We make end-of-line packing equipment and sell it through regional dealers. Their customers are small food and parts packers who still stack cartons by hand, one or two people per line, lifting up to 20 kg all shift. They need a collaborative palletizer: a robot arm on a fixed pedestal that takes cartons from the end of the line and stacks them on two pallets in turn. One full pallet is taken away from the front by pallet truck while the other is being filled.

The station stands indoors in dusty halls with occasional splashes. The floor may be drilled. People walk past without a fence. If the power fails, neither the arm nor its carton may drop. A dealer's fitter must be able to change a joint's drive on site with hand tools, and to fit other grippers.

| Need | Target or limit |
|---|---|
| Volume | 200 stations a year |
| Cartons | up to 20 kg, 200 to 500 mm wide, smallest a 200 mm cube |
| Rate with 20 kg | 5 a minute |
| Pallets | two, 1,100 × 1,100 × 150 mm |
| Stack top above floor | 1,600 mm |
| Placing accuracy | ±5 mm |
| Customer's line, roller tops | 655 mm above floor |
| Floor space, with pallets and infeed | 4.0 m wide, 2.9 m deep |
| Mass without pallets | 550 kg |
| Supply | 230 V single phase, 3 kW; air at 0.6 MPa |
| Tool face | ISO 9409-1-50-4-M6 |
| Arm enclosure | IP54 |
| Shared-space safety | ISO 10218, ISO/TS 15066 |

---

## Two pallets and a narrow middle

The pallets stand left and right, with their centres 920 mm from the middle. Cartons come in from behind. That leaves 740 mm between the pallets for pedestal and controls. A low platform fills this strip, and a rear beam squares the pallets up.

The hardest place is a pallet's far front corner. The middle of a 200 mm cube there lies 1,455 mm from the arm's base axis. In the first layer its top is at 350 mm, in the last at 1,600 mm.

The arm has six axes, with links of 780 and 700 mm and 127 mm steps in the wrist. The links lie side by side, so they fold past each other. The tool hangs 149 mm beside the base axis (203 − 181 + 127), and the suction face is 302 mm below the wrist.

| Choice | Taken | Alternative | Why it loses |
|---|---|---|---|
| Shoulder height | 1,388 mm: 154 mm of lift above the top layer at the far corner | 1,300 mm: reaches all of the first layer | only 66 mm of lift; I want at least 100 |
| Controls | cabinet round the pedestal, 370 mm wide; its door opens fully only over an empty pallet | the same cabinet beside the pallets | even in front of the beam it ends 1,470 + 370 = 1,840 mm from the middle; with its 505 mm door open the station is 4,140 mm wide |
| Shoulder reducer | size 45, 819 N m continuous | size 40, 586 N m | gravity asks 690 N m |
| Grip | foam with 36 valved cells | four 80 mm cups on one vacuum line | a flap or tape edge under one cup spoils the vacuum of all four |

## What each joint must turn

At full reach the carton alone loads J2 with 20 × 9.81 × 1.607 = 315 N m. The arm and gripper bring this to an estimated 690 N m. At J3 the carton gives 20 × 9.81 × 0.827 = 162 N m, and the total is about 290.

| Joint | Need, N m | Drive, rated / peak | Reducer, continuous / peak |
|---|---|---|---|
| J1 | 218 for the carton alone, to full speed in 0.5 s | 730 / 1,100 | 819 / 1,147 |
| J2 | 690 | 730 / 1,100 | 819 / 1,147 |
| J3 | 290 | 340 / 600 | 586 / 802 |
| J4 | 25 from the hanging carton at rest, 35 the other way at J1's full speed | 52 / 107 | 64 / 107 |
| J5 | 57 from the carton for half a second, as J1 starts | 52 / 107 | 64 / 107 |
| J6 | 5 to turn a 500 mm square carton, to full speed in 0.5 s | 52 / 107 | 64 / 107 |

J2's drive is 6.1 N m × 160 × 0.75 = 732 N m. That is only 6% above an estimated need, so the arm's weight and the gear's efficiency have to be confirmed before release. Its 3,400 rpm gives 127°/s, for a rated 120.

Three module sizes cover six joints. In each, a frameless motor, a hollow strain wave reducer, a spring-applied brake and two encoders share one axis, with a cable tube through the middle. The motor sits in a turned sleeve that slides into the casting from the neck. The brakes hold 8 × 160 = 1,280 N m at J2, 6 × 120 = 720 at J3 and 1.6 × 100 = 160 in the wrist.

## Links that come apart

Links join by a spigot in a socket, held by a ring of radial screws. A rubber band covers each ring. At J2's peak the most loaded of 12 M6 screws carries 4 × 1,100 / (12 × 0.165) = 2.2 kN.

The upper arm is a 115 × 5 mm tube. Its plain wall sees 1,100 N m / 45,500 mm³ = 24 MPa at J2's peak, and a 6 mm plug backs it at the screws.

## Keeping the shoulder still

The pedestal is a 160 × 160 × 8 mm tube, 932 mm long. Under 1,100 N m its top tilts 0.27 mrad, about 0.4 mm at the gripper.

Weight on the levelling feet alone does not hold the station down: with arm and carton, 428 kg × 9.81 × 0.258 m to the widest feet is 1,080 N m at best, less than 1,100. Four brackets therefore anchor it to the floor.

## Holding any carton

Each foam cell is 24 × 30 mm, or 689 mm² inside its corners. At 60 kPa all 36 hold 1,490 N. The 20 cells that cover a 200 mm carton hold 827 N, four times its weight. As J1 reaches full speed, the carton also pulls sideways with 20 × 1.607 × √(4.39² + 4.19²) = 195 N. The 827 − 196 = 631 N that still press it on hold this if friction is at least 0.31. Valves over open cells shut themselves.

The conveyor's side guide leaves a carton 3 mm of play each side, and a photocell reports it at the end stop.

## Materials and processes at 200 a year

| Pieces | Material | Process and what it asks |
|---|---|---|
| Platform, beam, pedestal, conveyor frame | S235 | sawn sections, cut and bent plate, welded |
| Cabinet walls and door, service and rail covers | DC01, 2 mm | laser-cut, bent, powder-coated |
| Joint and elbow housings | A356 | sand-cast; 2 mm stock on machined faces, core carried through three openings |
| Sleeves, board carriers, link fittings, foot | 6061-T6 | turned |
| Output flanges; rotor shafts | 7075-T6; 42CrMo4 | turned, drilled |
| Base block, junction box, gripper body | 6061-T6 | milled |
| Seven caps per arm | ABS | moulded; 2.5 mm wall, 1° draft |
| Suction pad | foam | cut from sheet |

Bought in: motors, reducers, bearings, brakes, encoders, controller, safety relay, supplies, screen, rollers, gear motor and ejector.

## Power, signals and air

A 48 V bus runs inside the arm, through the cable tubes of J1 to J5, from board to board. The controller limits it to 2.1 kW, or 44 A. Its cores are loose, so they wind round each other as a joint turns. The air hose runs outside, with a slack loop behind the wrist.

A stop drops two contactors and cuts the gate supply, enable and brake lines separately. The brakes then close even while a sinking arm charges the bus. The ejector's valve latches, so suction continues.

## Building and servicing

1. Weld the platform, then bolt on the pedestal and wired backplate.
2. Lower the finished cabinet over them, with 16 mm to spare each side of the pedestal's sole.
3. Build each joint on the bench, then the arm from the base outward, threading the bus.
4. Fit gripper, hose and conveyor.

For service, the board, carrier, encoder rings and brake come out behind the cap. The reducer and rotor come out in front. All are held by screws.

## Check against the brief

| Target | Verdict |
|---|---|
| 200 a year | processes suit it; not costed |
| 20 kg, 200 to 500 mm cartons | guide met: it sets from 200 to 500 mm; grip met by calculation if the foam gets 60 kPa and a friction of 0.31 on card, both to be tested |
| 5 a minute | leaves 12 s a cycle; to be tested |
| Both pallets, every place | missed at both far corners of each: in the first layer a 200 mm cube flush with the corner is 36 mm (front) or 11 mm (rear) beyond the straight arm, so it is gripped up to about 50 mm off its middle |
| 1,600 mm stack | reach met, but a 200 mm carton cannot pass over a finished layer at the far corner, so that place is filled first; arm clearance to be tested |
| ±5 mm | guide gives ±3 mm; whole chain to be tested |
| 655 mm line | met: 630 + 25 |
| 4.0 × 2.9 m | met: 3.59 × 2.55 m |
| Full pallet out by pallet truck | the way to the front is clear, but the pallet drawn has a lower deck under its fork openings, which keeps a plain truck's rollers off the floor. Such trucks need pallets that are open there; the buyer has yet to say which pallets and trucks are used |
| 550 kg | met by estimate: 470 kg |
| 230 V, 3 kW | not shown: joints 2.1, logic and brakes 0.14, controls 0.24, conveyor 0.12: 2.60 kW before losses; supplies of 90% make it 2.48 / 0.9 + 0.12 = 2.88 kW. Those 90% are assumed, and the gear motor may draw more than its 120 W. Both inputs must come from the makers; if the sum passes 3 kW, the controller must hold the bus lower. With the joints at 2.4 kW, peaks would take 3.21 kW. The rate left is to be tested |
| Air at 0.6 MPa | regulator takes 0.8 MPa; the ejector's vacuum at 0.6 to be tested |
| Tool face | met: four M6 on a 50 mm circle, 31.5 mm pilot, 6 mm pin |
| IP54 arm | lip seals, gaskets and bands fitted, one of them over the tool flange's screws, where splashes could otherwise get in past the heads; to be tested |
| Dust and splashes on the cabinet | not shown: the vents have filters and the service cover a gasket, but the door shuts on bare steel and needs a seal |
| Shared-space safety | missed at full speed: J1's 2.09 rad/s × 1.607 m swings the carton at 3.4 m/s, too fast to hit anyone. Safety scanners must slow the arm before people come within reach; the contact speed allowed and the rate left are to be tested |
| Power failure | arm held by calculation; missed for the carton, which is held only while air lasts; how long that is, to be tested. A battery and an air receiver, both still to be sized, must let the arm set it down in that time |
| Drive change with hand tools | screws throughout; to be tested |

Known weak spots:

- Over a pallet J2 carries 560 to 620 N m, above its reducer's 523 N m for full life. The cubic average with the empty return, ((620³ + 336³) / 2)^⅓ = 517 N m at the far corner, is only 1% below that, on estimated weights and without starts and stops. The reducer's life has to be worked out over a whole pallet; if it falls short, J2 needs a larger reducer or slower moves.
- J2's 1,100 N m peak exceeds the 850 N m tilting rating of J1's bearing, and J1's peak that of J2's, so programmed moves must stay under it. A stop on the brake alone can also exceed a reducer's peak: 1,280 against 1,147 N m in J1 and J2, 160 against 107 in the wrist. The motors must bring each joint to rest within these limits before its brake closes, on the battery if the power fails; how long that takes, and so the safety relay's delay, has to be worked out. That leaves the brake alone only after a drive fault; whether reducers and bearings stand such a stop has to be checked with their makers.
- With the gripper held level, a 240 mm high carton alone puts 20 × 9.81 × 0.422 = 83 N m on J4 or J5, above their rating. Stacking keeps it plumb.
- No hard stops guard the joints. The controller alone keeps J2 off the cabinet. J1, J2 and J3 need stops that catch them at full speed, J2's before the cabinet; their strength has to be worked out.
- Pallets of 1,200 mm fit the beam, but small cartons cannot reach their far corners in the first layer.

The model below still lacks the scanners, the door's seal, the battery and receiver, motors that halt each joint before its brake closes, and the hard stops. It can't be released until it has them.

design.py (build123d, millimetres) builds the pieces and their assembly, and ends with product, the parts list, where each made piece names the folder of its shop programs. Its other words: bodies: what moves as one, the first standing still; joins: how the copies of a body hold; joints: a tree, each at 0 in the pose drawn; stops: copies that meet at the end of a range; couples: gears, screws, belts and cables; cables: drawn only; order: each copy with the way it comes from, and how far; show: about six seconds of the product at work; beside: lies by the product; yearly: how many are made in a year; spec: the ratings, loads, sizes and flows of such a product; drives: what moves each axis; tools: tool points with their payload. Part 1 of 5:

FILE: design.py
"""Collaborative palletizer: a six-axis 20 kg arm on a pedestal in its control cabinet, with platform, pallet beam and infeed conveyor."""
from collections import defaultdict, namedtuple
from dataclasses import dataclass
from functools import cache
from math import acos, atan2, ceil, cos, degrees, pi, radians, sin, tan

from build123d import *


# ---------------------------------------------------------------- standards
PITCH = {3: 0.5, 4: 0.7, 5: 0.8, 6: 1.0, 8: 1.25, 10: 1.5, 12: 1.75, 16: 2.0, 20: 1.5}  # M20 x 1.5: IEC 60423 gland thread
TAP_DRILL = {3: 2.5, 4: 3.3, 5: 4.2, 6: 5.0, 8: 6.8, 10: 8.5, 12: 10.2, 16: 14.0, 20: 18.5}
CLEAR = {3: 3.4, 4: 4.5, 5: 5.5, 6: 6.6, 8: 9.0, 12: 13.5, 16: 17.5}
CAP_HEAD = {3: 5.5, 4: 7, 5: 8.5, 6: 10, 8: 13, 12: 18, 16: 24}  # ISO 4762
COUNTERBORE = {3: 6, 4: 8, 5: 10, 6: 11, 8: 15, 16: 26}
BUTTON_HEAD = {4: (7.6, 2.2), 6: (10.5, 3.3), 8: (14, 4.4)}  # ISO 7380
NUT = {4: (7, 3.2), 16: (24, 14.8)}  # ISO 4032
WASHER_M8 = (8.4, 16, 1.6)  # ISO 7089
SUNK_HEAD, SUNK = 2.24, 0.3  # ISO 10642: head over thread diameter; how far a head lies under the face
FIT, PILOT, BOND, TUBE_BOND = 0.04, 0.12, 0.06, 0.3  # off the shaft: a turned pilot, a pilot in a milled bore, a bonded seat, a bond in a tube's raw bore
CORD, CORD_GROOVE = 2, (2.5, 1.5)  # ISO 3601 face seal: squeezed 25%, groove filled to 84%
BEARING_FIT = 0.02  # inner ring tight (m5), outer ring sliding (H7)
LEAD_IN = 0.5

# ---------------------------------------------------------------- arm
BASE_Y, SHOULDER_Z = 860, 1388
UPPER_ARM, FOREARM = 780, 700
SWING, LEAN, DIP = 8, 19, 31
RUNNING_GAP = 1  # between a neck and the link that it turns
CAST_STOCK, BAND_T, LIP_GRIP = 2, 1.5, 0.6
GASKET, GASKET_GAP = 1.5, 1.0  # closed-cell foam, squeezed by a third; a post round each screw sets the gap
RIM_LENGTH, SADDLE_R, SHOULDER_SLOPE, SEAM_SLANT = 14, 4, 10, 15  # a cap's seam slants: the cap is deepest opposite the branch
CAP_WALL, CAP_GRIP, CAP_SCREW, CAP_DRAFT, CAP_EDGE, CAP_FACET = 2.5, 5.5, 12, 1, 6, 4


@dataclass(frozen=True)
class Socket:
    """Seats a link's spigot on its floor. Its wall is thin, so the heads of the radial screws under the rubber band bear close to the spigot."""
    d: float
    depth: float
    outside: float
    m: int
    count: int
    screw: float

    band = property(lambda k: k.depth + 0.5)
    screw_in = property(lambda k: k.depth - k.m - 1.5)  # nearly two diameters from the mouth: some 3 mm of wall stand beyond each countersink
    dowel = property(lambda k: k.d / 2 - 7.5)  # radius of the ISO 2338 pin that clocks an output flange; it has the screws' diameter


@dataclass(frozen=True)
class Shell:
    """A T casting. z is the joint's axis toward the output, x the branch; the body bulges away from the branch."""
    name: str
    body: float
    bulge: float
    wall: float
    neck: float
    step: float  # z where the body gives way to the neck
    seam: float  # z of the neck's end
    back: float  # z of the cap's seam on the side of the branch
    end: float  # z of the cap's crown
    branch: float
    face: float  # x of the branch's end
    socket: Socket
    window: float  # cable way in the socket's floor
    ring: float  # z where the solid ring behind the neck begins
    rim: float  # width of the face under the cap
    cap_m: int


@dataclass(frozen=True)
class Gear:
    """A hollow strain wave unit with its crossed roller bearing; z = 0 is its flange's seat."""
    size: int
    ratio: int
    ratings: tuple  # N m: for full life at 2000 rpm, continuous, peak, and tilting moment
    flange: float
    flange_t: float
    circle: float
    m: int
    body: float
    depth: float
    out_z: float
    length: float
    bore: float
    shaft: float
    out_d: float
    out_circle: float
    out_count: int
    out_m: int
    in_d: float
    in_circle: float
    in_m: int
    grams: tuple


Motor = namedtuple("Motor", "d stack winding gap_d bore rim slots torque rpm amps grams")  # amps: rated and peak
Board = namedtuple("Board", "name kin d hole notch circle plug plug_r rim_r lane pin pitch core phase pad")


@dataclass(frozen=True)
class Module:
    """A joint's drive, in the frame of its casting."""
    shell: Shell
    gear: Gear
    motor: Motor
    board: Board
    output: Socket  # what its output flange enters
    bearing: tuple  # bore, outside, width
    brake: tuple  # diameter, height, screw circle, screw, N m
    sleeve: tuple  # pilot diameter, rear diameter, flange thickness, seat of the board carrier
    shaft_bore: float
    web: float
    tube: tuple  # outside, wall
    tail: tuple  # the tube's rear bearing: bore, outside, width
    screws: tuple  # lengths: reducer, output, input, brake
    torque: tuple  # N m at the joint, rated and peak: the motor's through a gear of 75%, within the reducer's ratings
    speed: float

    name = property(lambda j: j.shell.name)
    seat = property(lambda j: j.shell.seam - j.gear.out_z)
    ledge = property(lambda j: j.seat - j.sleeve[2])
    input_end = property(lambda j: j.shell.seam + 1 - j.gear.length)
    stack_front = property(lambda j: j.input_end - 2)
    stack_back = property(lambda j: j.stack_front - j.motor.stack)
    bulkhead = property(lambda j: j.stack_back - j.motor.winding - 4)
    rear = property(lambda j: j.bulkhead - j.bearing[2] - SPRING_T - 3)
    brake_back = property(lambda j: j.rear - j.brake[1])
    shaft_end = property(lambda j: j.brake_back - 1 - RING_T)
    output_ring = property(lambda j: j.shaft_end - 0.5 - RING_T)
    reader_z = property(lambda j: j.output_ring - READER_H - READER_GAP)
    carrier_back = property(lambda j: j.reader_z - j.tail[2] - 1)
    board_z = property(lambda j: j.carrier_back - SPACER_H)
    room = property(lambda j: j.board.circle - 8)  # in the board carrier
    shaft_seat = property(lambda j: j.bearing[0] - 3)
    tube_seat = property(lambda j: j.tube[0] - 1)
    skirt = property(lambda j: j.gear.flange + 1)
    flange_top = property(lambda j: RUNNING_GAP + j.output.depth)


SPRING_T, SPRING_FREE, FLANGE_SCREWS = 2, 3.2, 12
RING_T, RING_WALL, READER_T, READER_H, READER_GAP = 5, 6, 1.5, 3.1, 0.4
CARRIER_LAP, SPACER_H, GAP_PAD, BOARD_T, BOARD_SCREW = 6, 3, 3.5, 1.6, 30
LEAD_SLOT, LEAD_Z, CARRIER_SLOT, SIGNAL_D, CORE_PITCH = 12, 4.5, 24, 4, 4.5  # ways for the leads of motor, brake and encoders, and the bus
SMALL_PLUGS = {"Brake": ((5, 8, 5), -6), "Encoder": ((5, 10, 5), 6)}  # size, and x on the board
LARGE_SOCKET, ELBOW_SOCKET = Socket(165, 18, 177, 6, 12, 16), Socket(137, 16, 147, 5, 12, 12)
MEDIUM_SOCKET, SMALL_SOCKET = Socket(129, 16, 139, 5, 12, 12), Socket(86, 13, 95, 4, 8, 10)
# Each plug passes the bush in its board and the cable tube, so the bus leads are threaded ready-made.
POWER_BOARD = Board("Power", "Power", d=108, hole=26, notch=0, circle=96, plug=(10, 20, 10), plug_r=44, rim_r=44, lane=60, pin=2.6, pitch=6.6, core=4, phase=3.2, pad=(42, 80))
ELBOW_BOARD = POWER_BOARD._replace(name="Elbow")  # with the fuse of the wrist's bus
WRIST_BOARD = Board("Wrist", "Wrist", d=84, hole=17, notch=20, circle=64, plug=(6, 12, 6), plug_r=28, rim_r=35, lane=40.5, pin=1.5, pitch=4.5, core=2.2, phase=2, pad=(24, 56))
# With 20 kg, gravity asks 560 N m of J2 over a pallet's middle rows, 620 over its far corner and 690 at full reach; of J3, 290 with the forearm level and 320 with the wrist stretched out.
# J1's bearing takes the same moments as J2's gear. Averaged over a loaded and an empty transfer, both gears stay under their torque for full life.
LARGE = Module(
    Shell("Large", body=208, bulge=12, wall=6, neck=182, step=74, seam=91, back=-98, end=-117, branch=180, face=111, socket=LARGE_SOCKET, window=70, ring=36, rim=14, cap_m=4),
    Gear(45, 160, (523, 819, 1147, 850), 175, 14, 164, 6, 148, 40, 30, 79, 46, 55, 133, 104, 12, 8, 64, 55, 4, (5400, 1900, 700)),
    Motor(130, 28, 7, 98, 74, 3, 24, 6.1, 3400, (37, 56), (1350, 730)), POWER_BOARD, LARGE_SOCKET,
    bearing=(70, 90, 10), brake=(122, 16, 108, 4, 8), sleeve=(153, 138, 4, 130), shaft_bore=63, web=5, tube=(38, 3.5), tail=(35, 44, 5), screws=(30, 20, 10, 20), torque=(730, 1100), speed=120)
MEDIUM = Module(
    Shell("Medium", body=174, bulge=9, wall=5, neck=154, step=63, seam=84, back=-80, end=-104, branch=142, face=95, socket=MEDIUM_SOCKET, window=60, ring=36, rim=13, cap_m=4),
    Gear(40, 120, (382, 586, 802, 580), 147, 12, 137, 5, 122, 37, 27, 72.5, 36, 44, 108, 84, 12, 6, 54, 45, 4, (3500, 1150, 450)),
    Motor(115, 22, 6.5, 87, 64, 2.8, 24, 3.8, 2900, (20, 35), (830, 510)), ELBOW_BOARD, ELBOW_SOCKET,
    bearing=(60, 78, 10), brake=(106, 14, 92, 4, 6), sleeve=(127, 122, 4, 114), shaft_bore=53, web=5, tube=(33, 3.5), tail=(30, 37, 4), screws=(25, 16, 10, 20), torque=(340, 600), speed=140)
SMALL = Module(
    Shell("Small", body=110, bulge=3, wall=4.5, neck=102, step=50, seam=60, back=-68, end=-100, branch=98, face=66, socket=SMALL_SOCKET, window=36, ring=26, rim=9, cap_m=3),
    Gear(20, 100, (52, 64, 107, 91), 95, 8, 84, 3, 74, 25.5, 19, 51.5, 21, 26, 62, 46, 8, 4, 34, 27.5, 3, (938, 276, 120)),
    Motor(70, 18, 5, 51, 42, 2, 18, 1.25, 3000, (10, 12), (270, 100)), WRIST_BOARD, SMALL_SOCKET,
    bearing=(40, 50, 6), brake=(72, 14, 64, 3, 1.6), sleeve=(78, 77, 3, 73), shaft_bore=34, web=4, tube=(19, 2.5), tail=(17, 23, 4), screws=(16, 10, 8, 16), torque=(52, 107), speed=180)
ELBOW = Shell("Elbow", body=158, bulge=0, wall=5, neck=142, step=70, seam=94, back=-82, end=-100, branch=150, face=96, socket=ELBOW_SOCKET, window=60, ring=64, rim=13, cap_m=4)

Tubing = namedtuple("Tubing", "d wall m")
Fitting = namedtuple("Fitting", "socket tube flange flange_t cone shoulder screws")  # heights from the socket's mouth; the screws lie under the hose bands
UPPER_TUBE, FORE_TUBE = Tubing(115, 5, 5), Tubing(90, 4, 4)
SHOULDER_END = Fitting(LARGE_SOCKET, UPPER_TUBE, 156, 3, 132, 10, 94)
ELBOW_END = Fitting(MEDIUM_SOCKET, UPPER_TUBE, 142, 5, 132, 23, 60)
ROOT_END = Fitting(MEDIUM_SOCKET, FORE_TUBE, 132, 3, 110, 14, 60)
WRIST_END = Fitting(SMALL_SOCKET, FORE_TUBE, 90, 4, 90, 4, 49)
PLUG_WALL, PLUG_PAST, FLANGE_GAP, TUBE_SCREWS, TUBE_SCREW = 6, 12, 0.3, 6, 10
UPPER_TUBE_L = UPPER_ARM - LARGE.shell.face - MEDIUM.shell.face - SHOULDER_END.shoulder - ELBOW_END.shoulder
FORE_TUBE_L = FOREARM - ELBOW.seam - SMALL.shell.face - ROOT_END.shoulder - WRIST_END.shoulder
HOSE_D, HOSE_OFF, STRAP_W, STRAP_T = 20, 16, 14, 0.8
STRAP_SADDLE = (2.5, 20)  # height and radius

FOOT_H, FOOT_D, FOOT_DRUM, FOOT_NECK, FOOT_BORE, FOOT_CIRCLE, FOOT_LUG, FOOT_FLAT = 107, 210, 53, 180, 156, 196, 18, 102
FOOT_SCREWS, SCALLOP, SCALLOP_CIRCLE = 8, 18, 199
FOOT_DOWEL, FOOT_DOWEL_AT = 6, (0, 92)  # ISO 2338
BLOCK_W, BLOCK_H, BLOCK_BOLTS, BLOCK_BORE, BLOCK_PILOT, BLOCK_SINK = 220, 62, 180, 120, 4, 10
BLOCK_NOTCH = (20, 44, 12)  # x of its middle, width, depth
BLOCK_PLUG_X, BLOCK_PLUGS_Y, BLOCK_PLUG_Z = 70, (-70, 25), 48  # screws that close the threads for lifting gear, in its front and right side
BOX_W, BOX_H, BOX_D, BOX_WALL, BOX_LID, BOX_Z, BOX_POST = 104, 73, 42, 6, 3, 40, 6  # BOX_Z: its middle over the foot's sole
BOX_PORT_Z, BOX_SCREWS_X, BOX_PORT, BOX_ENTRY = 28, 17, 22, 25

TOOL_H, TOOL_BOSS, TOOL_ROOM = 39, 12, 18
ISO_D, ISO_CIRCLE, ISO_PILOT, ISO_DOWEL = 63, 50, 31.5, 6  # ISO 9409-1-50-4-M6
STEM_L, STEM_D, STEM_FOOT, STEM_CIRCLE, STEM_T, STEM_PILOT = 128, 36, 80, 64, 10, 30
GRIP_L, GRIP_W, GRIP_H, GRIP_PLATE, GRIP_FOAM = 300, 160, 36, 6, 20
GRIP_WALL, GRIP_ROOF, GRIP_R, GRIP_EDGE, GRIP_SINK, GRIP_SEAL = 15, 6, 11, 6, 6.5, 11.25  # screws and seal are set in from the edge
# The valve of a cell that lies open shuts itself, so the chamber keeps its 60 kPa: all 36 cells hold 1490 N, and the 20 on the smallest carton 830 N.
# That is four times the weight of 20 kg, and twice the 410 N that it needs against sliding at J1's full speed.
CELL, CELL_PITCH, CELLS, VALVE_BORE = (24, 30, 6), (30, 36), (9, 4), 2
EJECTOR, EJECTOR_AT, SENSOR_AT = (110, 34, 44), (85, 48), (-62, 0)

# ---------------------------------------------------------------- platform and beam
DECK_W, DECK_L, DECK_Z, DECK_T, WING_W = 734, 1372, 155, 6, 1472
FRAME_W, FRAME_H, FRAME_WALL, FRAME_R = 60, 140, 4, 5
PAD_T, THICK_T = 12, 20
FRAME_TOP = DECK_Z - DECK_T
BEAM_L, BEAM_W, BEAM_H, BEAM_WALL, BEAM_R = 1715, 120, 80, 6, 8
BEAM_FOOT, BEAM_BLOCK = 1610, (50, 54)
BEAM_BOLTS, BEAM_SLEEVE = (100, 270), (20, 3)
BRACKET_W, BRACKET_H, BRACKET_TOE, BRACKET_R, BRACKET_X, BRACKET_BOLTS, BRACKET_BOLT_Z = 80, 68, 80, 8, 325, (52, 24), 42
PAD_H, PAD_Z = 60, 50
COVER_X, COVER_Y, COVER_T, COVER_SPAN, COVER_HOLE = 258, (111, 197), 3, (78, 62), (40, 30)
NUT_PLATE, NUT_PLATE_Z, REAR_FEET_X = (98, 102), 50, 110
POST_W, POST_WALL, SOLE, SOLE_BOLTS = 160, 8, (270, 290), (220, 230)  # the cabinet's flanges pass the sole by 16 a side
BLOCK_Z = SHOULDER_Z - LARGE.shell.seam - RUNNING_GAP - FOOT_H - BLOCK_H
POST_L = BLOCK_Z - DECK_Z - 2 * THICK_T

# ---------------------------------------------------------------- cabinet
CAB_W, CAB_FRONT, CAB_BACK, CAB_TOP, CAB_KNEE, CAB_BROW, SHEET, BEND_R = 370, 15, 1020, 1129, 850, 275, 2, 2
CAB_FLANGE, CAB_SCREWS_X, CAB_SCREWS_Y = 34, 162, (70, 740, 975)
HATCH, HATCH_Z, HATCH_LAP, HATCH_PITCH = (260, 440), 550, 24, 130  # the service opening in the back
ROOF_SEAL, SEAL_GRIP = 10, 0.3
SCREEN, SCREEN_CUT, SCREEN_SCREWS, SCREEN_UP = (316, 239), (286, 209), (301, 160), 226  # SCREEN_UP: along the slope
SCREEN_FRAME, SCREEN_GLASS = (290, 217), (246, 180)
PANEL_HOLE, BUTTONS_UP, BUTTONS_X, STOP_X = 22.5, 55, (-126, -63, 0, 63), 135  # IEC 60947-5-1 mounting hole
SWITCH_Z, CALL_X, LAMP_X, LAMP_Y, GAUGE_Y = 763, 133, 127, 372, 510
VENT, VENT_Z, VENT_HOLE, FAN_SCREWS, OUTLET_Z = 150, 330, 116, 105, 900
INLET_X, INLET_Z, REGULATOR_AT = 120, 250, (145, 900)
RELEASE_AT, RELEASE_HOLE = (-130, 1050), 16.2  # x and z of the brake release on the back wall, clear of the shoulder's sweep; IEC 60947-5-1 mounting hole
CABLE_SLOT, GAUGE_HOLE = (-18, 78, 694), 14  # x, x, y of the opening before the base block
DOOR_Y, DOOR_Z, DOOR_GAP = (70, 575), (215, 830), 2.5
HINGE_D, HINGE_FLAT, HINGE_PIN, HINGE_L, HINGE_IN, HINGE_CHANNEL = 14, 6, 6, 40, 8, (31, 22)
STOP_LAP, STOP_WELD = 12, 18  # of the door stop, behind the door and behind the wall
LOCK_Y, LOCK_Z, LOCK_SCREWS, TONGUE_T = 110, 560, (40, 100), 3
TONGUE, TONGUE_WING, TONGUE_RAMP, TONGUE_PLAY = (46, 20), (30, 13), 20, 0.5  # its wing leads in a door that is 4 mm ajar
BACKPLATE_X, BACKPLATE_Y, BACKPLATE_Z, BACKPLATE_T, STANCHION = -122, (110, 690), (170, 815), 4, 20
EARTH_SCREW_AT, WALL_STUD_Y, DOOR_STUD_Y, STUD_Z, FRAME_STUD_Z = (372, 600), 640, 500, 700, 402
RAIL_Z, RAIL_L = 520, 540  # EN 60715 top-hat rail 35 x 7.5
Unit = namedtuple("Unit", "w h deep y z grams sold")
PLATE_UNITS = {
    "Drive supply": Unit(278, 178, 64, 290, 300, 4000, "enclosed fan-cooled power supply 230 V to 48 V 3000 W with overload shut-down"),
    "Mains filter": Unit(110, 60, 45, 570, 250, 500, "mains filter 250 V 16 A"),
    "Shunt regulator": Unit(150, 60, 40, 570, 360, 700, "braking shunt regulator 48 V 200 W with thermal cut-out"),
    "Robot controller": Unit(220, 150, 60, 280, 715, 1800, "robot controller 24 V 40 W with CAN FD and IO-Link masters and 32 short-circuit-proof inputs and outputs")}
RAIL_UNITS = {
    "Breaker": Unit(36, 85, 70, 170, RAIL_Z, 230, "circuit breaker 2 pole C16 230 V, rail clip"),
    "Control supply": Unit(63, 125, 113, 240, RAIL_Z, 1000, "power supply 230 V to 24 V 240 W, rail clip"),
    "Logic breaker": Unit(18, 85, 70, 284.5, RAIL_Z, 120, "DC circuit breaker 1 pole C3 60 V, rail clip"),
    "Safety relay": Unit(45, 100, 115, 320, RAIL_Z, 380, "configurable safety relay PL e, 24 V, 8 two-channel inputs, 8 safe contacts with delay, rail clip"),
    "Earth terminals": Unit(50, 60, 48, 372, RAIL_Z, 160, "row of 8 earth terminals, rail clip"),
    "First contactor": Unit(55, 90, 100, 440, RAIL_Z, 600, "DC contactor 80 A, coil 24 V, rail clip"),
    "Second contactor": Unit(55, 90, 100, 505, RAIL_Z, 600, "DC contactor 80 A, coil 24 V, rail clip"),
    "Bus breaker": Unit(18, 85, 70, 553, RAIL_Z, 120, "DC circuit breaker 1 pole C50 60 V, rail clip"),
    "Terminal row": Unit(70, 60, 48, 610, RAIL_Z, 250, "row of 16 mm2 terminals with earth terminal, rail clip")}

# ---------------------------------------------------------------- conveyor and load
CONVEYOR_X, CONVEYOR_W = -76, 616  # a carton of 500 passes between the rail covers
CONVEYOR_Y, CONVEYOR_L, SIDE_Z, SIDE_T, SIDE_FLANGE = 1980, 810, (560, 666), 4, 48
CONVEYOR_INSIDE, LANE = CONVEYOR_W - 2 * SIDE_T, CONVEYOR_W - 2 * (SIDE_FLANGE + SHEET)
HOOD_Z, HOOD_SCREW_Z, HOOD_SCREWS_Y = (646, 670), 657, (-300, 0, 300)
ROLLERS, ROLLER_PITCH, ROLLER_D, ROLLER_Z, ROLLER_GAP = 10, 75, 50, 630, 2
GROOVES, BELT_D, BELT_R, BELT_STRETCH = (281, 293), 5, 21.5, 1.1
LEG_W, LEG_WALL, LEG_Z, TIE_Z = 40, 2, 62, 265
LEG_X, LEG_Y = (CONVEYOR_W - LEG_W) / 2, (CONVEYOR_L - LEG_W) / 2
SHELF, MOTOR_X, MOTOR_H, MOTOR_BOLTS = (200, 170), 141, 118, (150, 140)
END_STOP_Z, TERMINAL_BOX, TERMINAL_BOX_AT = (640, 754), (54, 135, 40), (282, 572)
EYE_AT, STOP_STUD_AT, TAB, TAB_SCREWS = (135, 710), (135, 665), (20, 220), 180
ROD_D, ROD_Z = 12, 548
LANE_LEAD_IN = (70, 20)  # length and angle of the flare at the lane's mouth
GUIDE_H, GUIDE_L, GUIDE_FLARE, GUIDE_PLAY = 50, 380, (450, 22), 3  # the side guide; play on each side of the carton
GUIDE_WIDTHS, GUIDE_ARMS_Y, GUIDE_BLOCK = (200, 500), (50, 340), (40, 30)  # it is set for cartons of these widths
STAY_X, STAY_W, STAY_L, STAY_SCREWS = -240, 140, 275, 90  # ties the conveyor to the platform
PALLET, PALLET_H, PALLET_X, PALLET_Y = 1100, 150, 920, 820
PALLET_PLUGS, PALLET_PLUG = ((246, 505), (298, 297), (193, 210), (441, 211)), (32, 14, 12)  # in each quarter; head, stem, depth
CARTON, CARTON_Y = (340, 300, 240), 1880
CARTON_X = CONVEYOR_X + LANE / 2 - GUIDE_PLAY - CARTON[0] / 2


# ================================================================ drawing aids
UP = (Align.CENTER, Align.CENTER, Align.MIN)
DOWN = (Align.CENTER, Align.CENTER, Align.MAX)


class Bore(namedtuple("Bore", "at along d depth thread sink kind fine", defaults=(0, 0, "drill", 0))):
    pitch = property(lambda h: h.fine or PITCH[h.d])
    core = property(lambda h: h.d - h.fine if h.fine else TAP_DRILL[h.d])


def tapped(at, along, m, thread, through=False):
    return Bore(at, along, m, thread if through else thread + 3 * PITCH[m], thread)


def around(diameter, count, start=0):
    return [(diameter / 2 * cos(a), diameter / 2 * sin(a)) for a in (radians(start + 360 * k / count) for k in range(count))]


def corners(w, h, x=0, y=0):
    return [(x + i * w / 2, y + k * h / 2) for i, k in ((-1, -1), (1, -1), (1, 1), (-1, 1))]


def radial(diameter, count, z, plane=Plane.XY):
    """Mouth and direction of each hole of a ring that points at the axis."""
    return [(tuple(plane.from_local_coords((x, y, z))), tuple((plane.x_dir * -x - plane.y_dir * y).normalized())) for x, y in around(diameter, count, 180 / count)]


def sunk(at, along, m, depth):
    return Bore(at, along, CLEAR[m], depth, 0, round(SUNK_HEAD * m + 2 * SUNK, 2))


def rod(d, start, end, plane=Plane.XY):
    return Solid.make_cylinder(d / 2, abs(end - start), plane.offset(min(start, end)))


def cutters(holes):
    """What drills, taps and countersinks take out; threads are plain, at the major diameter."""
    solids = []
    for h in holes:
        mouth = Plane(h.at, z_dir=h.along)
        if h.sink:
            solids.append(spun([(0, 0), (h.sink / 2, 0), (h.d / 2, (h.sink - h.d) / 2), (h.d / 2, h.depth), (0, h.depth)], mouth))
        else:
            solids.append(rod(h.d, 0, h.thread or h.depth, mouth))
        if 0 < h.thread < h.depth:
            solids.append(rod(h.core, h.thread, h.depth, mouth))
    return solids


def bends(points, closed=True):
    """Start, middle and end of the arc at each corner (point, radius); a corner without a radius gives one point."""
    out = []
    for k, (p, r) in enumerate(points):
        if not r or not closed and k in (0, len(points) - 1):
            out.append([p])
            continue
        a, b = (points[k - 1][0] - p).normalized(), (points[(k + 1) % len(points)][0] - p).normalized()
        half = radians(a.get_angle(b)) / 2
        out.append([p + a * (r / tan(half)), p + (a + b).normalized() * (r / sin(half) - r), p + b * (r / tan(half))])
    return out


def outline(points):
    """A face through corners (x, y) or (x, y, radius)."""
    if sum(p[0] * q[1] - q[0] * p[1] for p, q in zip(points, points[1:] + points[:1])) < 0:
        points = points[::-1]
    arcs, edges = bends([(Vector(p[0], p[1]), p[2] if len(p) > 2 else 0) for p in points]), []
    for arc, following in zip(arcs, arcs[1:] + arcs[:1]):
        if len(arc) == 3:
            edges.append(Edge.make_three_point_arc(*arc))
        if (following[0] - arc[-1]).length > 1e-6:
            edges.append(Edge.make_line(arc[-1], following[0]))
    return Face(Wire(edges))


def strip(line, t, r):
    """The section of a bent sheet: line is its outer face, the metal lies to its right, and it bends to the right."""
    p, inner = [Vector(*q) for q in line], []
    normals = [Vector((b - a).Y, -(b - a).X).normalized() for a, b in zip(p, p[1:])]
    for q, a, b in zip(p, normals[:1] + normals, normals + normals[-1:]):
        inner.append(q + (a + b) * (t / (1 + a.dot(b))))
    side = lambda row, radius: [(q.X, q.Y, radius if 0 < k < len(row) - 1 else 0) for k, q in enumerate(row)]
    return outline(side(p, r + t) + side(inner, r)[::-1])


def chamfered(profile):
    """A turned section from corners (diameter, z) or (diameter, z, chamfer), as (radius, z)."""
    p, out = [Vector(q[0] / 2, q[1]) for q in profile], []
    for k, q in enumerate(profile):
        cut = [p[k] + (p[n % len(p)] - p[k]).normalized() * q[2] for n in (k - 1, k + 1)] if len(q) > 2 else [p[k]]
        out += [(round(v.X, 4), round(v.Y, 4)) for v in cut]
    return out


def spun(points, plane=Plane.XY):
    """A solid of revolution about the plane's z, from corners (radius, z) or (radius, z, corner radius)."""
    return Solid.revolve(Plane.XZ * outline(points), 360, Axis.Z).moved(plane.location)


def turned(profile, holes=()):
    with BuildPart() as piece:
        with BuildSketch(Plane.XZ):
            add(outline(chamfered(profile)))
        revolve(axis=Axis.Z)
        if holes:
            add(cutters(holes), mode=Mode.SUBTRACT)
    return piece.part


def ring(inside, outside, start, end, holes=()):
    return turned([(inside, start), (outside, start), (outside, end), (inside, end)], holes)


def plate(points, t, rounds=(), holes=(), windows=()):
    """A flat piece on z = 0: its outline, cut holes (x, y, diameter), drilled holes and windows."""
    with BuildPart() as piece:
        with BuildSketch():
            add(outline(points))
            for x, y, d in rounds:
                with Locations((x, y)):
                    Circle(d / 2, mode=Mode.SUBTRACT)
            for window in windows:
                add(outline(window), mode=Mode.SUBTRACT)
        extrude(amount=t)
        if holes:
            add(cutters(holes), mode=Mode.SUBTRACT)
    return piece.part


def oblong(w, h, r=0, x=0, y=0):
    return [(*p, r) for p in corners(w, h, x, y)]


def groove(line, top):
    """The room for an O-ring along a closed line, under a face at z = top."""
    centre, (width, depth) = outline(line).outer_wire(), CORD_GROOVE
    return Solid.extrude(Face(centre.offset_2d(width / 2), [centre.offset_2d(-width / 2)]), (0, 0, -depth)).moved(Pos(0, 0, top))


def cord(line):
    """A round cord along a closed line."""
    path = outline(line).outer_wire()
    with BuildPart() as loop:
        with BuildSketch(Plane(path @ 0, z_dir=path % 0)):
            Circle(CORD / 2)
        sweep(path=path)
    return loop.part


def box_tube(w, h, wall, r, start, end, mitres=(0, 0), holes=()):
    """Hollow section along x, w across y. A mitre leans its cut toward +x by its tangent for each mm of y."""
    with BuildPart() as tube:
        with BuildSketch(Plane.YZ.offset(start - w)):
            RectangleRounded(w, h, r)
            RectangleRounded(w - 2 * wall, h - 2 * wall, r - wall, mode=Mode.SUBTRACT)
        extrude(amount=end - start + 2 * w)
        for x, mitre, keep in zip((start, end), mitres, (Keep.TOP, Keep.BOTTOM)):
            split(bisect_by=Plane((x, 0, 0), z_dir=(1, -tan(radians(mitre)), 0)), keep=keep)
        if holes:
            add(cutters(holes), mode=Mode.SUBTRACT)
    return tube.part


def thread(d, start, end, male=False, pitch=None):
    return {"male": male, "d": d, "pitch": pitch or PITCH[d], "from": [round(v, 3) for v in start], "to": [round(v, 3) for v in end]}


def threads(holes):
    return [thread(h.d, h.at, tuple(Vector(h.at) + Vector(h.along) * h.thread), pitch=h.pitch) for h in holes if h.thread]


# ================================================================ standard fasteners
@cache
def make_screw(standard, m, length):
    with BuildPart() as screw:
        Cylinder(m / 2, length, align=DOWN)
        key, top = {3: 2.5, 4: 3, 5: 4, 6: 5, 8: 6, 12: 10, 16: 14}[m], 0
        if standard == "ISO4762":
            Cylinder(CAP_HEAD[m] / 2, m, align=UP)
            top = m
        elif standard == "ISO7380":
            d, top = BUTTON_HEAD[m]
            Cone(d / 2, 0.45 * m, top, align=UP)
        elif standard == "ISO10642":
            Cone(m / 2, SUNK_HEAD * m / 2, (SUNK_HEAD - 1) * m / 2, align=DOWN)
        with BuildSketch(Plane.XY.offset(top)):
            RegularPolygon((key if standard == "ISO4762" else 0.8 * key) / 2, 6, major_radius=False)
        extrude(amount=-0.45 * m, mode=Mode.SUBTRACT)
    return screw.part


def make_set_screw(m, length):
    with BuildPart() as screw:
        add(turned([(0, -length), (m, -length, 0.12 * m), (m, 0), (0, 0)]))
        with BuildSketch():
            RegularPolygon(m / 4, 6, major_radius=False)
        extrude(amount=-m / 2, mode=Mode.SUBTRACT)
    return screw.part


def hexagon(flats, height, bore):
    with BuildPart() as nut:
        with BuildSketch():
            RegularPolygon(flats / 2, 6, major_radius=False)
            Circle(bore / 2, mode=Mode.SUBTRACT)
        extrude(amount=height)
    return nut.part


def make_nut(m):
    return hexagon(*NUT[m], m)


def make_washer():
    return ring(*WASHER_M8[:2], 0, WASHER_M8[2])


def make_dowel(d):
    return turned([(0, 0), (d, 0, 0.1 * d), (d, 2 * d, 0.1 * d), (0, 2 * d)])


# ================================================================ joint castings and caps
def body_plane(s):
    return Plane((-s.bulge, 0, 0))


def branch_plane(x=0):
    return Plane((x, 0, 0), x_dir=(0, 0, 1), z_dir=(1, 0, 0))


def socket_holes(k, mouth):
    return [sunk(at, along, k.m, (k.outside - k.d) / 2 + 1) for at, along in radial(k.outside, k.count, -k.screw_in, mouth)]


def spigot_holes(k, z, wall=0):
    """The threads for a socket's screws: blind, or through a wall."""
    reach = k.screw + SUNK - (k.outside - k.d) / 2 + 2 * PITCH[k.m]
    return [tapped(at, along, k.m, wall + 1 if wall else reach, bool(wall)) for at, along in radial(k.d - PILOT, k.count, z)]


def dowel_hole(k, mouth):
    """In a socket's floor, on the mouth's -x."""
    return Bore(tuple(mouth.from_local_coords((-k.dowel, 0, -k.depth))), tuple(-mouth.z_dir), k.m + 0.1, k.m + 2)


def socket_cuts(k, mouth):
    """The socket with its lead-in, and the step outside it that the band lies on."""
    return [spun(chamfered([(0, -k.depth), (k.d, -k.depth), (k.d, -LEAD_IN), (k.d + 2 * LEAD_IN, 0), (k.d + 2 * LEAD_IN, 5), (0, 5)]), mouth),
            spun(chamfered([(k.outside, -k.band), (k.outside + 36, -k.band), (k.outside + 36, 5), (k.outside, 5)]), mouth)]


SLANT = radians(SEAM_SLANT)


def seam_plane(s):
    """The face under the cap; its z points into the cap."""
    return Plane((-s.bulge, 0, s.back + s.body / 2 * tan(SLANT)), x_dir=(cos(SLANT), 0, -sin(SLANT)), z_dir=(-sin(SLANT), 0, -cos(SLANT)))


def cap_plane(s):
    """The cap's own frame in the casting's."""
    return Plane((-s.bulge, 0, s.back), x_dir=(1, 0, 0), z_dir=(0, 0, -1))


def cap_screws(s):
    """x and y of each screw from the body's axis, and how far before the seam's rearmost point its spot face lies."""
    return [(x, y, round((s.body / 2 - x + cap_post(s) / 2) * tan(SLANT) + 0.4, 1)) for x, y in around(s.body - s.rim - (s.cap_m == 3), 4, 45)]


def cap_post(s):
    return CLEAR[s.cap_m] + s.cap_m - 1


def cap_spots(s):
    return [Bore((x - s.bulge, y, s.back + z - 3), (0, 0, 1), 2 * s.cap_m, 3, kind="flat") for x, y, z in cap_screws(s)]


def cap_holes(s):
    return [tapped((x - s.bulge, y, s.back + z), (0, 0, 1), s.cap_m, 8) for x, y, z in cap_screws(s)]


def reducer_holes(j):
    g = j.gear
    return [tapped((x, y, j.ledge), (0, 0, -1), g.m, j.screws[0] - g.flange_t - j.sleeve[2] + 2 * PITCH[g.m]) for x, y in around(g.circle, FLANGE_SCREWS)]


@cache
def shell_outside(s, stock=0):
    """Body, neck and branch, whose three ends may stand out by some stock."""
    r, cut = s.body / 2, s.step - 10
    branch = rod(s.branch, -s.bulge, s.face + stock, branch_plane())
    with BuildPart() as rear:
        add([rod(s.body, s.back - stock - 5, s.body, body_plane(s)), branch])
        fillet([e for e in rear.edges() if e.geom_type not in (GeomType.CIRCLE, GeomType.LINE)], SADDLE_R)
        split(bisect_by=seam_plane(s).offset(stock), keep=Keep.BOTTOM)
        split(bisect_by=Plane.XY.offset(cut), keep=Keep.BOTTOM)
    with BuildPart() as front:
        add([spun([(0, 0), (r, 0), (r, s.step, 4), (0, s.step + r * tan(radians(SHOULDER_SLOPE)))], body_plane(s)), rod(s.neck, 0, s.seam + stock), branch])
        split(bisect_by=Plane.XY.offset(cut), keep=Keep.TOP)
    return rear.part.fuse(front.part)


@cache
def shell_room(s, j=None, prints=6):
    """The cored inside, which runs out of the three ends by the length of the core's prints."""
    k, r, mouth, spare = s.socket, s.body / 2 - s.wall, s.body / 2 - s.rim, 2 * CAST_STOCK
    floor = s.face - k.depth
    if j:
        inner, outer, ledge = j.sleeve[0] - spare, j.skirt - spare, j.ledge
    else:
        inner, outer, ledge = ROOT_END.socket.d - 20, ROOT_END.socket.d - spare, s.seam - ROOT_END.socket.depth
    steps = lambda small, large, at, out: [(0, 0), (small / 2, 0), (small / 2, at + CAST_STOCK), (large / 2, at + CAST_STOCK, 2.5), (large / 2, out + prints), (0, out + prints + large / 8)]
    with BuildPart() as belly:
        add(spun([(0, s.back), (r, s.back), (r, s.ring, 4), (0, s.ring)], body_plane(s)))
        split(bisect_by=seam_plane(s).offset(-RIM_LENGTH), keep=Keep.BOTTOM)
        fillet(belly.edges().filter_by(GeomType.ELLIPSE), 3)
    with BuildPart() as room:
        add(spun([(0, 0), (s.branch / 2 - s.wall - 2, 0), (s.branch / 2 - s.wall - 2, floor - s.wall, 4), (0, floor - s.wall)], branch_plane()))
        split(bisect_by=Plane.XY.offset(s.ring - 2), keep=Keep.BOTTOM)
        add([belly.part, spun([(0, s.back - prints - mouth / 4), (mouth, s.back - prints), (mouth, 0), (0, 0)], body_plane(s))])
        add(spun(steps(inner, outer, ledge, s.seam)))
        add(spun(steps(s.window, k.d - spare, floor, s.face), branch_plane()))
    return room.part


def housing(s, j=None):
    """At J2's peak torque a socket screw carries 2.2 kN toward the mouth, on 90 mm2 of wall: 25 MPa, half of what A356 bears in shear as cast."""
    with BuildPart() as casting:
        add(shell_outside(s))
        add(shell_room(s, j), mode=Mode.SUBTRACT)
        add(socket_cuts(s.socket, branch_plane(s.face)), mode=Mode.SUBTRACT)
        if j:  # the cartridge's pilot bore and ledge, and the skirt that takes the seal
            add(spun(chamfered([(0, s.ring - 1), (j.sleeve[0], s.ring - 1), (j.sleeve[0], j.ledge, LEAD_IN), (j.skirt, j.ledge), (j.skirt, s.seam, LEAD_IN), (j.skirt + 2, s.seam), (0, s.seam + 1)])), mode=Mode.SUBTRACT)
            add(cutters(reducer_holes(j)), mode=Mode.SUBTRACT)
        else:
            add(socket_cuts(ROOT_END.socket, Plane.XY.offset(s.seam)), mode=Mode.SUBTRACT)
        add(cutters([*housing_side_holes(s), *cap_spots(s), *cap_holes(s), dowel_hole(s.socket, branch_plane(s.face))]), mode=Mode.SUBTRACT)
    return casting.part


def housing_side_holes(s):
    return socket_holes(s.socket, branch_plane(s.face)) + (socket_holes(ROOT_END.socket, Plane.XY.offset(s.seam)) if s is ELBOW else [])


def cap_rim(s):
    """The plane of the cap's edge, in the cap's frame."""
    return Plane((0, 0, -s.body / 2 * tan(SLANT)), x_dir=(cos(SLANT), 0, sin(SLANT)), z_dir=(-sin(SLANT), 0, cos(SLANT))).offset(GASKET_GAP)


def cap_dome(s, inset=0):
    """A drafted drum, cut off on the slant, whose crown falls away in a facet on the side of the bulge."""
    r, h, drop, draft = s.body / 2 - inset, s.back - s.end - inset, s.body / 2 * tan(SLANT), tan(radians(CAP_DRAFT))
    with BuildPart() as dome:
        with BuildSketch(Plane.XZ):
            with BuildLine():
                skirt, crown = (r + drop * draft, -2 * drop - 2), (r - (h + drop) * draft, h)
                TangentArc(skirt, crown, tangent=(-0.7 * draft, 1))
                Polyline(crown, (0, h), (0, skirt[1]), skirt)
            make_face()
        revolve(axis=Axis.Z)
        split(bisect_by=Plane((-s.body / 8, 0, h), z_dir=(-sin(radians(CAP_FACET)), 0, cos(radians(CAP_FACET)))), keep=Keep.BOTTOM)
        wall = dome.faces().filter_by(GeomType.PLANE, reverse=True)[0]
        fillet([e for e in wall.edges() if e.bounding_box().min.Z > 1], CAP_EDGE - inset)
        split(bisect_by=cap_rim(s), keep=Keep.TOP)
    return dome.part


def cap_well(s, x, y, grow, start):
    r, h = CAP_HEAD[s.cap_m] / 2 + 0.3 + grow, s.back - s.end - start + 1
    return Solid.make_cone(r, r + h * tan(radians(0.6)), h, Plane((x, y, start)))


def cap_room(s):
    return cap_dome(s, CAP_WALL).cut(*[cap_well(s, x, y, 2, -z - 2) for x, y, z in cap_screws(s)])


def cap(s):
    with BuildPart() as lid:
        add(cap_dome(s))
        add(cap_room(s), mode=Mode.SUBTRACT)
        add([cap_well(s, x, y, 0, CAP_GRIP - z) for x, y, z in cap_screws(s)], mode=Mode.SUBTRACT)
        with Locations(*[(x, y, -z) for x, y, z in cap_screws(s)]):
            Cylinder(cap_post(s) / 2, CAP_GRIP - 1, align=UP)
            Cylinder(CLEAR[s.cap_m] / 2, CAP_GRIP, align=UP, mode=Mode.SUBTRACT)
    return lid.part


def oval(d, count=16):
    """The slanted section of a cylinder, in arcs."""
    return [(x / cos(SLANT), y, 0.47 * d) for x, y in around(d / cos(pi / count), count, 180 / count)]


def gasket(s):
    posts = [(x / cos(SLANT) + GASKET / 2 * tan(SLANT), y, round(cap_post(s) + 0.7, 1)) for x, y, _ in cap_screws(s)]
    return plate(oval(s.body - 1), GASKET, posts, windows=[oval(s.body - 2 * s.rim - 1)])


def make_large_housing(): return housing(LARGE.shell, LARGE)
def make_medium_housing(): return housing(MEDIUM.shell, MEDIUM)
def make_small_housing(): return housing(SMALL.shell, SMALL)
def make_elbow_housing(): return housing(ELBOW)
def make_large_cap(): return cap(LARGE.shell)
def make_medium_cap(): return cap(MEDIUM.shell)
def make_small_cap(): return cap(SMALL.shell)
def make_elbow_cap(): return cap(ELBOW)
def make_large_gasket(): return gasket(LARGE.shell)
def make_medium_gasket(): return gasket(MEDIUM.shell)
def make_small_gasket(): return gasket(SMALL.shell)
def make_elbow_gasket(): return gasket(ELBOW)


def make_band(k):
    return ring(k.outside - 0.8, k.outside + 2 * BAND_T, -k.band, 0)  # stretched on: drawn into its seat


# ================================================================ inside a joint: made pieces
def sleeve_profile(j):
    g, m, (pilot, slim, _, seat), race = j.gear, j.motor, j.sleeve, j.bearing[1] + BEARING_FIT
    floor, lip, lap = j.seat - g.depth - 1, j.bulkhead - j.bearing[2] - SPRING_T, j.rear + CARRIER_LAP + 0.5
    return [(race - 6, j.rear), (seat - FIT, j.rear, LEAD_IN), (seat - FIT, lap), (slim, lap), (slim, floor - 8), (pilot - PILOT, floor - 4), (pilot - PILOT, j.ledge), (g.flange, j.ledge), (g.flange, j.seat),
            (g.body + FIT, j.seat, LEAD_IN), (g.body + FIT, floor), (m.d + BOND, floor, LEAD_IN), (m.d + BOND, j.stack_back), (m.d - 3, j.stack_back), (m.d - 3, j.bulkhead),
            (race, j.bulkhead, LEAD_IN), (race, lip), (race - 6, lip)]


def brake_screws(j):
    return around(j.brake[2], 3, 90)


def sleeve_holes(j):
    g, m = j.gear, j.brake[3]
    return ([Bore((x, y, j.seat), (0, 0, -1), CLEAR[g.m], j.sleeve[2]) for x, y in around(g.circle, FLANGE_SCREWS)]
            + [tapped((x, y, j.rear), (0, 0, 1), m, j.bulkhead - j.rear, True) for x, y in brake_screws(j)])


def lead_slot_end(j):
    return j.stack_back - 2


def motor_sleeve(j):
    with BuildPart() as sleeve:
        add(turned(sleeve_profile(j), sleeve_holes(j)))
        with BuildSketch(Plane.XY.offset(j.rear)):  # open to the rear: the motor's leads lie in it, their plug trailing, while the sleeve passes its pilot bore
            SlotCenterPoint((-j.sleeve[0] / 2, 0), (-j.motor.d / 2, 0), LEAD_SLOT)
        extrude(amount=lead_slot_end(j) - j.rear, mode=Mode.SUBTRACT)
    return sleeve.part


def carrier_profile(j):
    """A cup over the brake and the encoders. It laps the sleeve, which centres the reader and the tube's bearing and takes the drive's heat to the casting."""
    (_, slim, _, seat), head, race, front = j.sleeve, j.board.circle + 8, j.tail[1] - BEARING_FIT / 2, j.rear + CARRIER_LAP
    return [(seat, front, LEAD_IN), (slim, front), (slim, j.brake_back - 3), (head, j.brake_back - 3), (head, j.carrier_back, LEAD_IN), (j.tail[1] - 2, j.carrier_back),
            (j.tail[1] - 2, j.carrier_back + 1), (race, j.carrier_back + 1), (race, j.reader_z, 0.3), (j.room, j.reader_z), (j.room, j.brake_back, LEAD_IN), (seat, j.brake_back)]


def reader_screws(j):
    return around(j.room - 8, 3, 30)


def carrier_holes(j):
    return ([Bore((x, y, j.carrier_back), (0, 0, 1), CLEAR[3], j.brake_back - j.carrier_back) for x, y in around(j.board.circle, 4, 45)]
            + [tapped((x, y, j.carrier_back), (0, 0, 1), 3, j.reader_z - j.carrier_back, True) for x, y in reader_screws(j)])


def board_carrier(j):
    with BuildPart() as carrier:
        add(turned(carrier_profile(j), carrier_holes(j)))
        with Locations((0, j.sleeve[1] / 2, j.reader_z)):  # the way out for the leads of brake and encoders
            Box(CARRIER_SLOT, j.sleeve[1], j.rear + CARRIER_LAP - j.reader_z, align=UP, mode=Mode.SUBTRACT)
    return carrier.part


def shaft_flats(j):
    return j.bearing[0] - 2.5


def shaft_profile(j):
    g, race, seat, z = j.gear, j.bearing[0], j.motor.bore - BOND, j.input_end
    return [(j.shaft_bore, j.shaft_end), (j.shaft_seat - FIT, j.shaft_end, 0.3), (j.shaft_seat - FIT, j.shaft_end + RING_T), (race - 0.5, j.shaft_end + RING_T, 0.3), (race - 0.5, j.rear - 1),
            (race + BEARING_FIT, j.rear), (race + BEARING_FIT, j.bulkhead), (seat, j.bulkhead, 0.3), (seat, z), (j.motor.bore + 4, z), (j.motor.bore + 4, z + 4, LEAD_IN),
            (g.in_d + FIT, z + 4, LEAD_IN), (g.in_d + FIT, z), (g.bore, z), (g.bore, z - j.web), (j.shaft_bore, z - j.web)]


def shaft_holes(j):
    return [Bore((x, y, j.input_end), (0, 0, -1), CLEAR[j.gear.in_m], j.web) for x, y in around(j.gear.in_circle, 6)]


def rotor_shaft(j):
    with BuildPart() as shaft:
        add(turned(shaft_profile(j), shaft_holes(j)))
        with Locations(*[(0, way * (shaft_flats(j) / 2 + 5), j.rear - 1) for way in (-1, 1)]):  # two flats drive the brake disc
            Box(j.bearing[0], 10, j.rear - j.shaft_end, align=DOWN, mode=Mode.SUBTRACT)
    return shaft.part


def flange_profile(j):
    """z = 0 is the reducer's output face."""
    g, d, top, (tube, wall) = j.gear, j.output.d - PILOT, j.flange_top, j.tube
    return [(g.body + 1.5, -6.5), (d, -6.5, 0.8), (d, top, 0.8), (tube - 2 * wall, top, 0.5), (tube - 2 * wall, top - 2), (j.tube_seat, top - 2), (j.tube_seat, 2, LEAD_IN),
            (g.shaft + 3, 2), (g.shaft + 3, 0), (g.out_d + FIT, 0), (g.out_d + FIT, -2.5, LEAD_IN), (g.body + 1.5, -2.5)]


def flange_grip(j):
    return j.screws[1] - 1.5 * j.gear.out_m + 1


def flange_holes(j):
    g, top = j.gear, j.flange_top
    spots = around(g.out_circle, g.out_count)
    return ([Bore((x, y, top), (0, 0, -1), CLEAR[g.out_m], top) for x, y in spots]
            + [Bore((x, y, top), (0, 0, -1), COUNTERBORE[g.out_m], top - flange_grip(j), kind="flat") for x, y in spots]
            + [Bore((-j.output.dowel, 0, top), (0, 0, -1), j.output.m, j.output.m + 1, kind="ream")])


def flange_side_holes(j):
    return spigot_holes(j.output, RUNNING_GAP + j.output.screw_in)


def cable_tube_profile(j):
    """Drawn tube with turned seats: in front for the output flange; at the rear, in one chucking, for the encoder ring on its shoulder and for the bearing."""
    (d, wall), front, back, ring_z = j.tube, j.shell.seam + j.flange_top - 2, j.carrier_back + 1, j.output_ring
    bore, race, hub, glued = d - 2 * wall, j.tail[0] - BEARING_FIT, j.tube_seat - FIT, j.tube_seat - BOND
    return [(bore, back, LEAD_IN), (race, back, 0.3), (race, ring_z - 1), (hub, ring_z - 1, 0.2), (hub, ring_z + RING_T), (d, ring_z + RING_T),
            (d, j.shell.seam + 1), (glued, j.shell.seam + 1), (glued, front, LEAD_IN), (bore, front, 0.3)]


def drive_board(b):
    """Bare, with the holes for the power pins of its connectors: bus out, bus in and motor; in the wrist the bus passes a notch."""
    pins = [(b.plug_r, k * b.pitch) for k in (-1, 1)] + [(k * b.pitch, b.plug_r) for k in (-1, 1)] + [(-b.rim_r, k * b.pitch) for k in (-1, 0, 1)]
    cuts = ((3.2, around(b.circle, 4, 45)), (b.pin, pins), (b.notch, [(b.d / 2, 0)]))
    return ring(b.hole, b.d, 0, BOARD_T, [Bore((x, y, 0), (0, 0, 1), d, BOARD_T) for d, spots in cuts for x, y in spots if d])


def make_large_motor_sleeve(): return motor_sleeve(LARGE)
def make_medium_motor_sleeve(): return motor_sleeve(MEDIUM)
def make_small_motor_sleeve(): return motor_sleeve(SMALL)
def make_large_board_carrier(): return board_carrier(LARGE)
def make_medium_board_carrier(): return board_carrier(MEDIUM)
def make_small_board_carrier(): return board_carrier(SMALL)
def make_large_rotor_shaft(): return rotor_shaft(LARGE)
def make_medium_rotor_shaft(): return rotor_shaft(MEDIUM)
def make_small_rotor_shaft(): return rotor_shaft(SMALL)
def make_large_output_flange(): return turned(flange_profile(LARGE), flange_holes(LARGE) + flange_side_holes(LARGE))
def make_medium_output_flange(): return turned(flange_profile(MEDIUM), flange_holes(MEDIUM) + flange_side_holes(MEDIUM))
def make_small_output_flange(): return turned(flange_profile(SMALL), flange_holes(SMALL) + flange_side_holes(SMALL))
def make_large_cable_tube(): return turned(cable_tube_profile(LARGE))
def make_medium_cable_tube(): return turned(cable_tube_profile(MEDIUM))
def make_small_cable_tube(): return turned(cable_tube_profile(SMALL))
def make_power_drive_board(): return drive_board(POWER_BOARD)
def make_elbow_drive_board(): return drive_board(ELBOW_BOARD)
def make_wrist_drive_board(): return drive_board(WRIST_BOARD)


# ================================================================ inside a joint: bought units
def output_threads(g):
    return [tapped((x, y, g.out_z), (0, 0, -1), g.out_m, 1.5 * g.out_m + 1, True) for x, y in around(g.out_circle, g.out_count)]


def input_threads(g):
    return [tapped((x, y, g.out_z + 1 - g.length), (0, 0, 1), g.in_m, g.in_m + 2, True) for x, y in around(g.in_circle, 6)]


def make_reducer_case(g):
    return turned([(g.shaft + 0.9, -g.depth), (g.body, -g.depth, 0.8), (g.body, 0), (g.flange, 0), (g.flange, g.flange_t), (g.body, g.flange_t), (g.body, g.out_z - 3, 0.8),
                   (g.out_d + 0.9, g.out_z - 3), (g.out_d + 0.9, 2), (g.shaft + 0.9, 2)],
                  [Bore((x, y, 0), (0, 0, 1), CLEAR[g.m], g.flange_t) for x, y in around(g.circle, FLANGE_SCREWS)])


def make_reducer_output(g):
    return turned([(g.shaft + 0.9, 2.3), (g.out_d, 2.3), (g.out_d, g.out_z, 0.5), (g.shaft + 0.9, g.out_z)], output_threads(g))


def make_reducer_input(g):
    low = g.out_z + 1 - g.length
    return turned([(g.bore, low), (g.in_d, low, 0.3), (g.in_d, -g.depth - 0.4), (g.shaft, -g.depth - 0.4), (g.shaft, g.out_z + 1), (g.bore, g.out_z + 1)], input_threads(g))

def make_stator(m):
    outer, inner, top = m.d - 2 * m.rim, m.gap_d + 2.6, m.stack + m.winding
    with BuildPart() as stator:
        add(turned([(m.gap_d, 0), (inner, 0), (inner, -m.winding, 1.5), (outer, -m.winding, 1.5), (outer, 0), (m.d, 0), (m.d, m.stack), (outer, m.stack),
                    (outer, top, 1.5), (inner, top, 1.5), (inner, m.stack), (m.gap_d, m.stack)]))
        with PolarLocations(m.gap_d / 2, m.slots):  # slot mouths between the teeth
            Box(2, 1.2, m.stack, align=UP, mode=Mode.SUBTRACT)
    return stator.part


def make_rotor(m):
    with BuildPart() as rotor:
        add(ring(m.bore, m.gap_d - 1.2, -2, m.stack + 2))
        with PolarLocations(m.gap_d / 2, m.slots + 4 if m.slots > 18 else m.slots + 2):  # between the magnets
            Box(4, 0.5, 3 * m.stack + 12, mode=Mode.SUBTRACT)
    return rotor.part


def make_race(bearing, outer):
    bore, d, width = bearing
    land = 0.3 * (d - bore)
    track = lambda gap: [(d - land - 2 * gap, -0.7 * width + gap), (d - land / 2 - gap, -0.6 * width + gap), (d - land / 2 - gap, -0.4 * width - gap), (d - land - 2 * gap, -0.3 * width - gap)]
    if outer:
        return turned([(d - land, -width), *track(0), (d - land, 0), (d, 0), (d, -width)])
    shield = d - land - 0.08  # balls and seals are drawn as one with the inner ring
    return turned([(bore, -width), (bore + land, -width), (bore + land, 0.3 - width), (shield, 0.3 - width), *track(0.04), (shield, -0.3), (bore + land, -0.3), (bore + land, 0), (bore, 0)])


def make_wave_spring(j):
    return ring(j.bearing[1] - 0.3 * (j.bearing[1] - j.bearing[0]), j.bearing[1] - 0.4, -SPRING_T, 0)


def board_threads(j):
    return [tapped((x, y, -j.brake[1]), (0, 0, 1), 3, 7, True) for x, y in around(j.board.circle, 4, 45)]


def brake_watts(j):
    return round(j.brake[0] / 10)


def make_brake(j):
    d, h, circle, m, _ = j.brake
    bore, room = j.bearing[0] + 2, circle - 2 * m
    return turned([(bore, 0), (d, 0), (d, -h, 0.5), (bore, -h), (bore, -5.4), (room, -5.4), (room, -2), (bore, -2)],
                  [Bore((x, y, 0), (0, 0, -1), CLEAR[m], h) for x, y in brake_screws(j)]
                  + [Bore((x, y, -h), (0, 0, 1), COUNTERBORE[m], m + 0.5) for x, y in brake_screws(j)] + board_threads(j))


def make_brake_disc(j):
    with BuildPart() as disc:
        with BuildSketch(Plane.XY.offset(-5.2)):
            Circle(j.bearing[0] / 2 - 0.2)
            Rectangle(j.bearing[0], shaft_flats(j) + 0.1, mode=Mode.INTERSECT)
        hub = extrude(amount=3)
        Cylinder(j.brake[2] / 2 - j.brake[3] - 1, 12)
        add(rod(j.brake[0], -5.2, -2.2), mode=Mode.INTERSECT)
        add(hub, mode=Mode.SUBTRACT)
    return disc.part


def ring_threads(seat):
    """Two set screws hold an encoder ring against its shoulder; both face the open side of the slanted seam."""
    return [tapped(at, along, 3, RING_WALL + 0.5, True) for at, along in radial(seat + 2 * RING_WALL, 4, RING_T / 2)[1:3]]


def make_encoder_ring(seat): return ring(seat, seat + 2 * RING_WALL, 0, RING_T, ring_threads(seat))


def make_reader(j):
    """It lies on the floor of the board carrier, with a sensing head under each ring."""
    with BuildPart() as reader:
        add(ring(j.tail[1] - 2, j.room - FIT, 0, READER_T, [Bore((x, y, 0), (0, 0, 1), CLEAR[3], READER_T) for x, y in reader_screws(j)]))
        for x, ring_z in ((j.shaft_seat / 2 + 4, j.shaft_end), (-j.tail[1] / 2 - 1.5, j.output_ring)):
            with Locations((x, 0, 0)):
                Box(4, 8, ring_z - READER_GAP - j.reader_z, align=UP)
    return reader.part


def make_gap_pad(b):
    """Drawn free, under the bridge's half of the board."""
    with BuildPart() as pad:
        add(ring(*b.pad, 0, GAP_PAD))
        split(bisect_by=Plane.YZ, keep=Keep.BOTTOM)
    return pad.part


def make_grommet(hole, wall): return turned([(hole - 1.4, -wall), (hole + 0.2, -wall), (hole + 0.2, 0), (hole + 3, 0), (hole + 3, 1, 0.4), (hole - 1.4, 1)])
def make_spacer(): return ring(3.2, 6, 0, SPACER_H)
def make_cable_bush(b): return turned([(b.hole - 2.4, -2), (b.hole, -2, 0.4), (b.hole, BOARD_T), (b.hole + 3, BOARD_T), (b.hole + 3, BOARD_T + 1.5), (b.hole - 2.4, BOARD_T + 1.5, 0.8)])
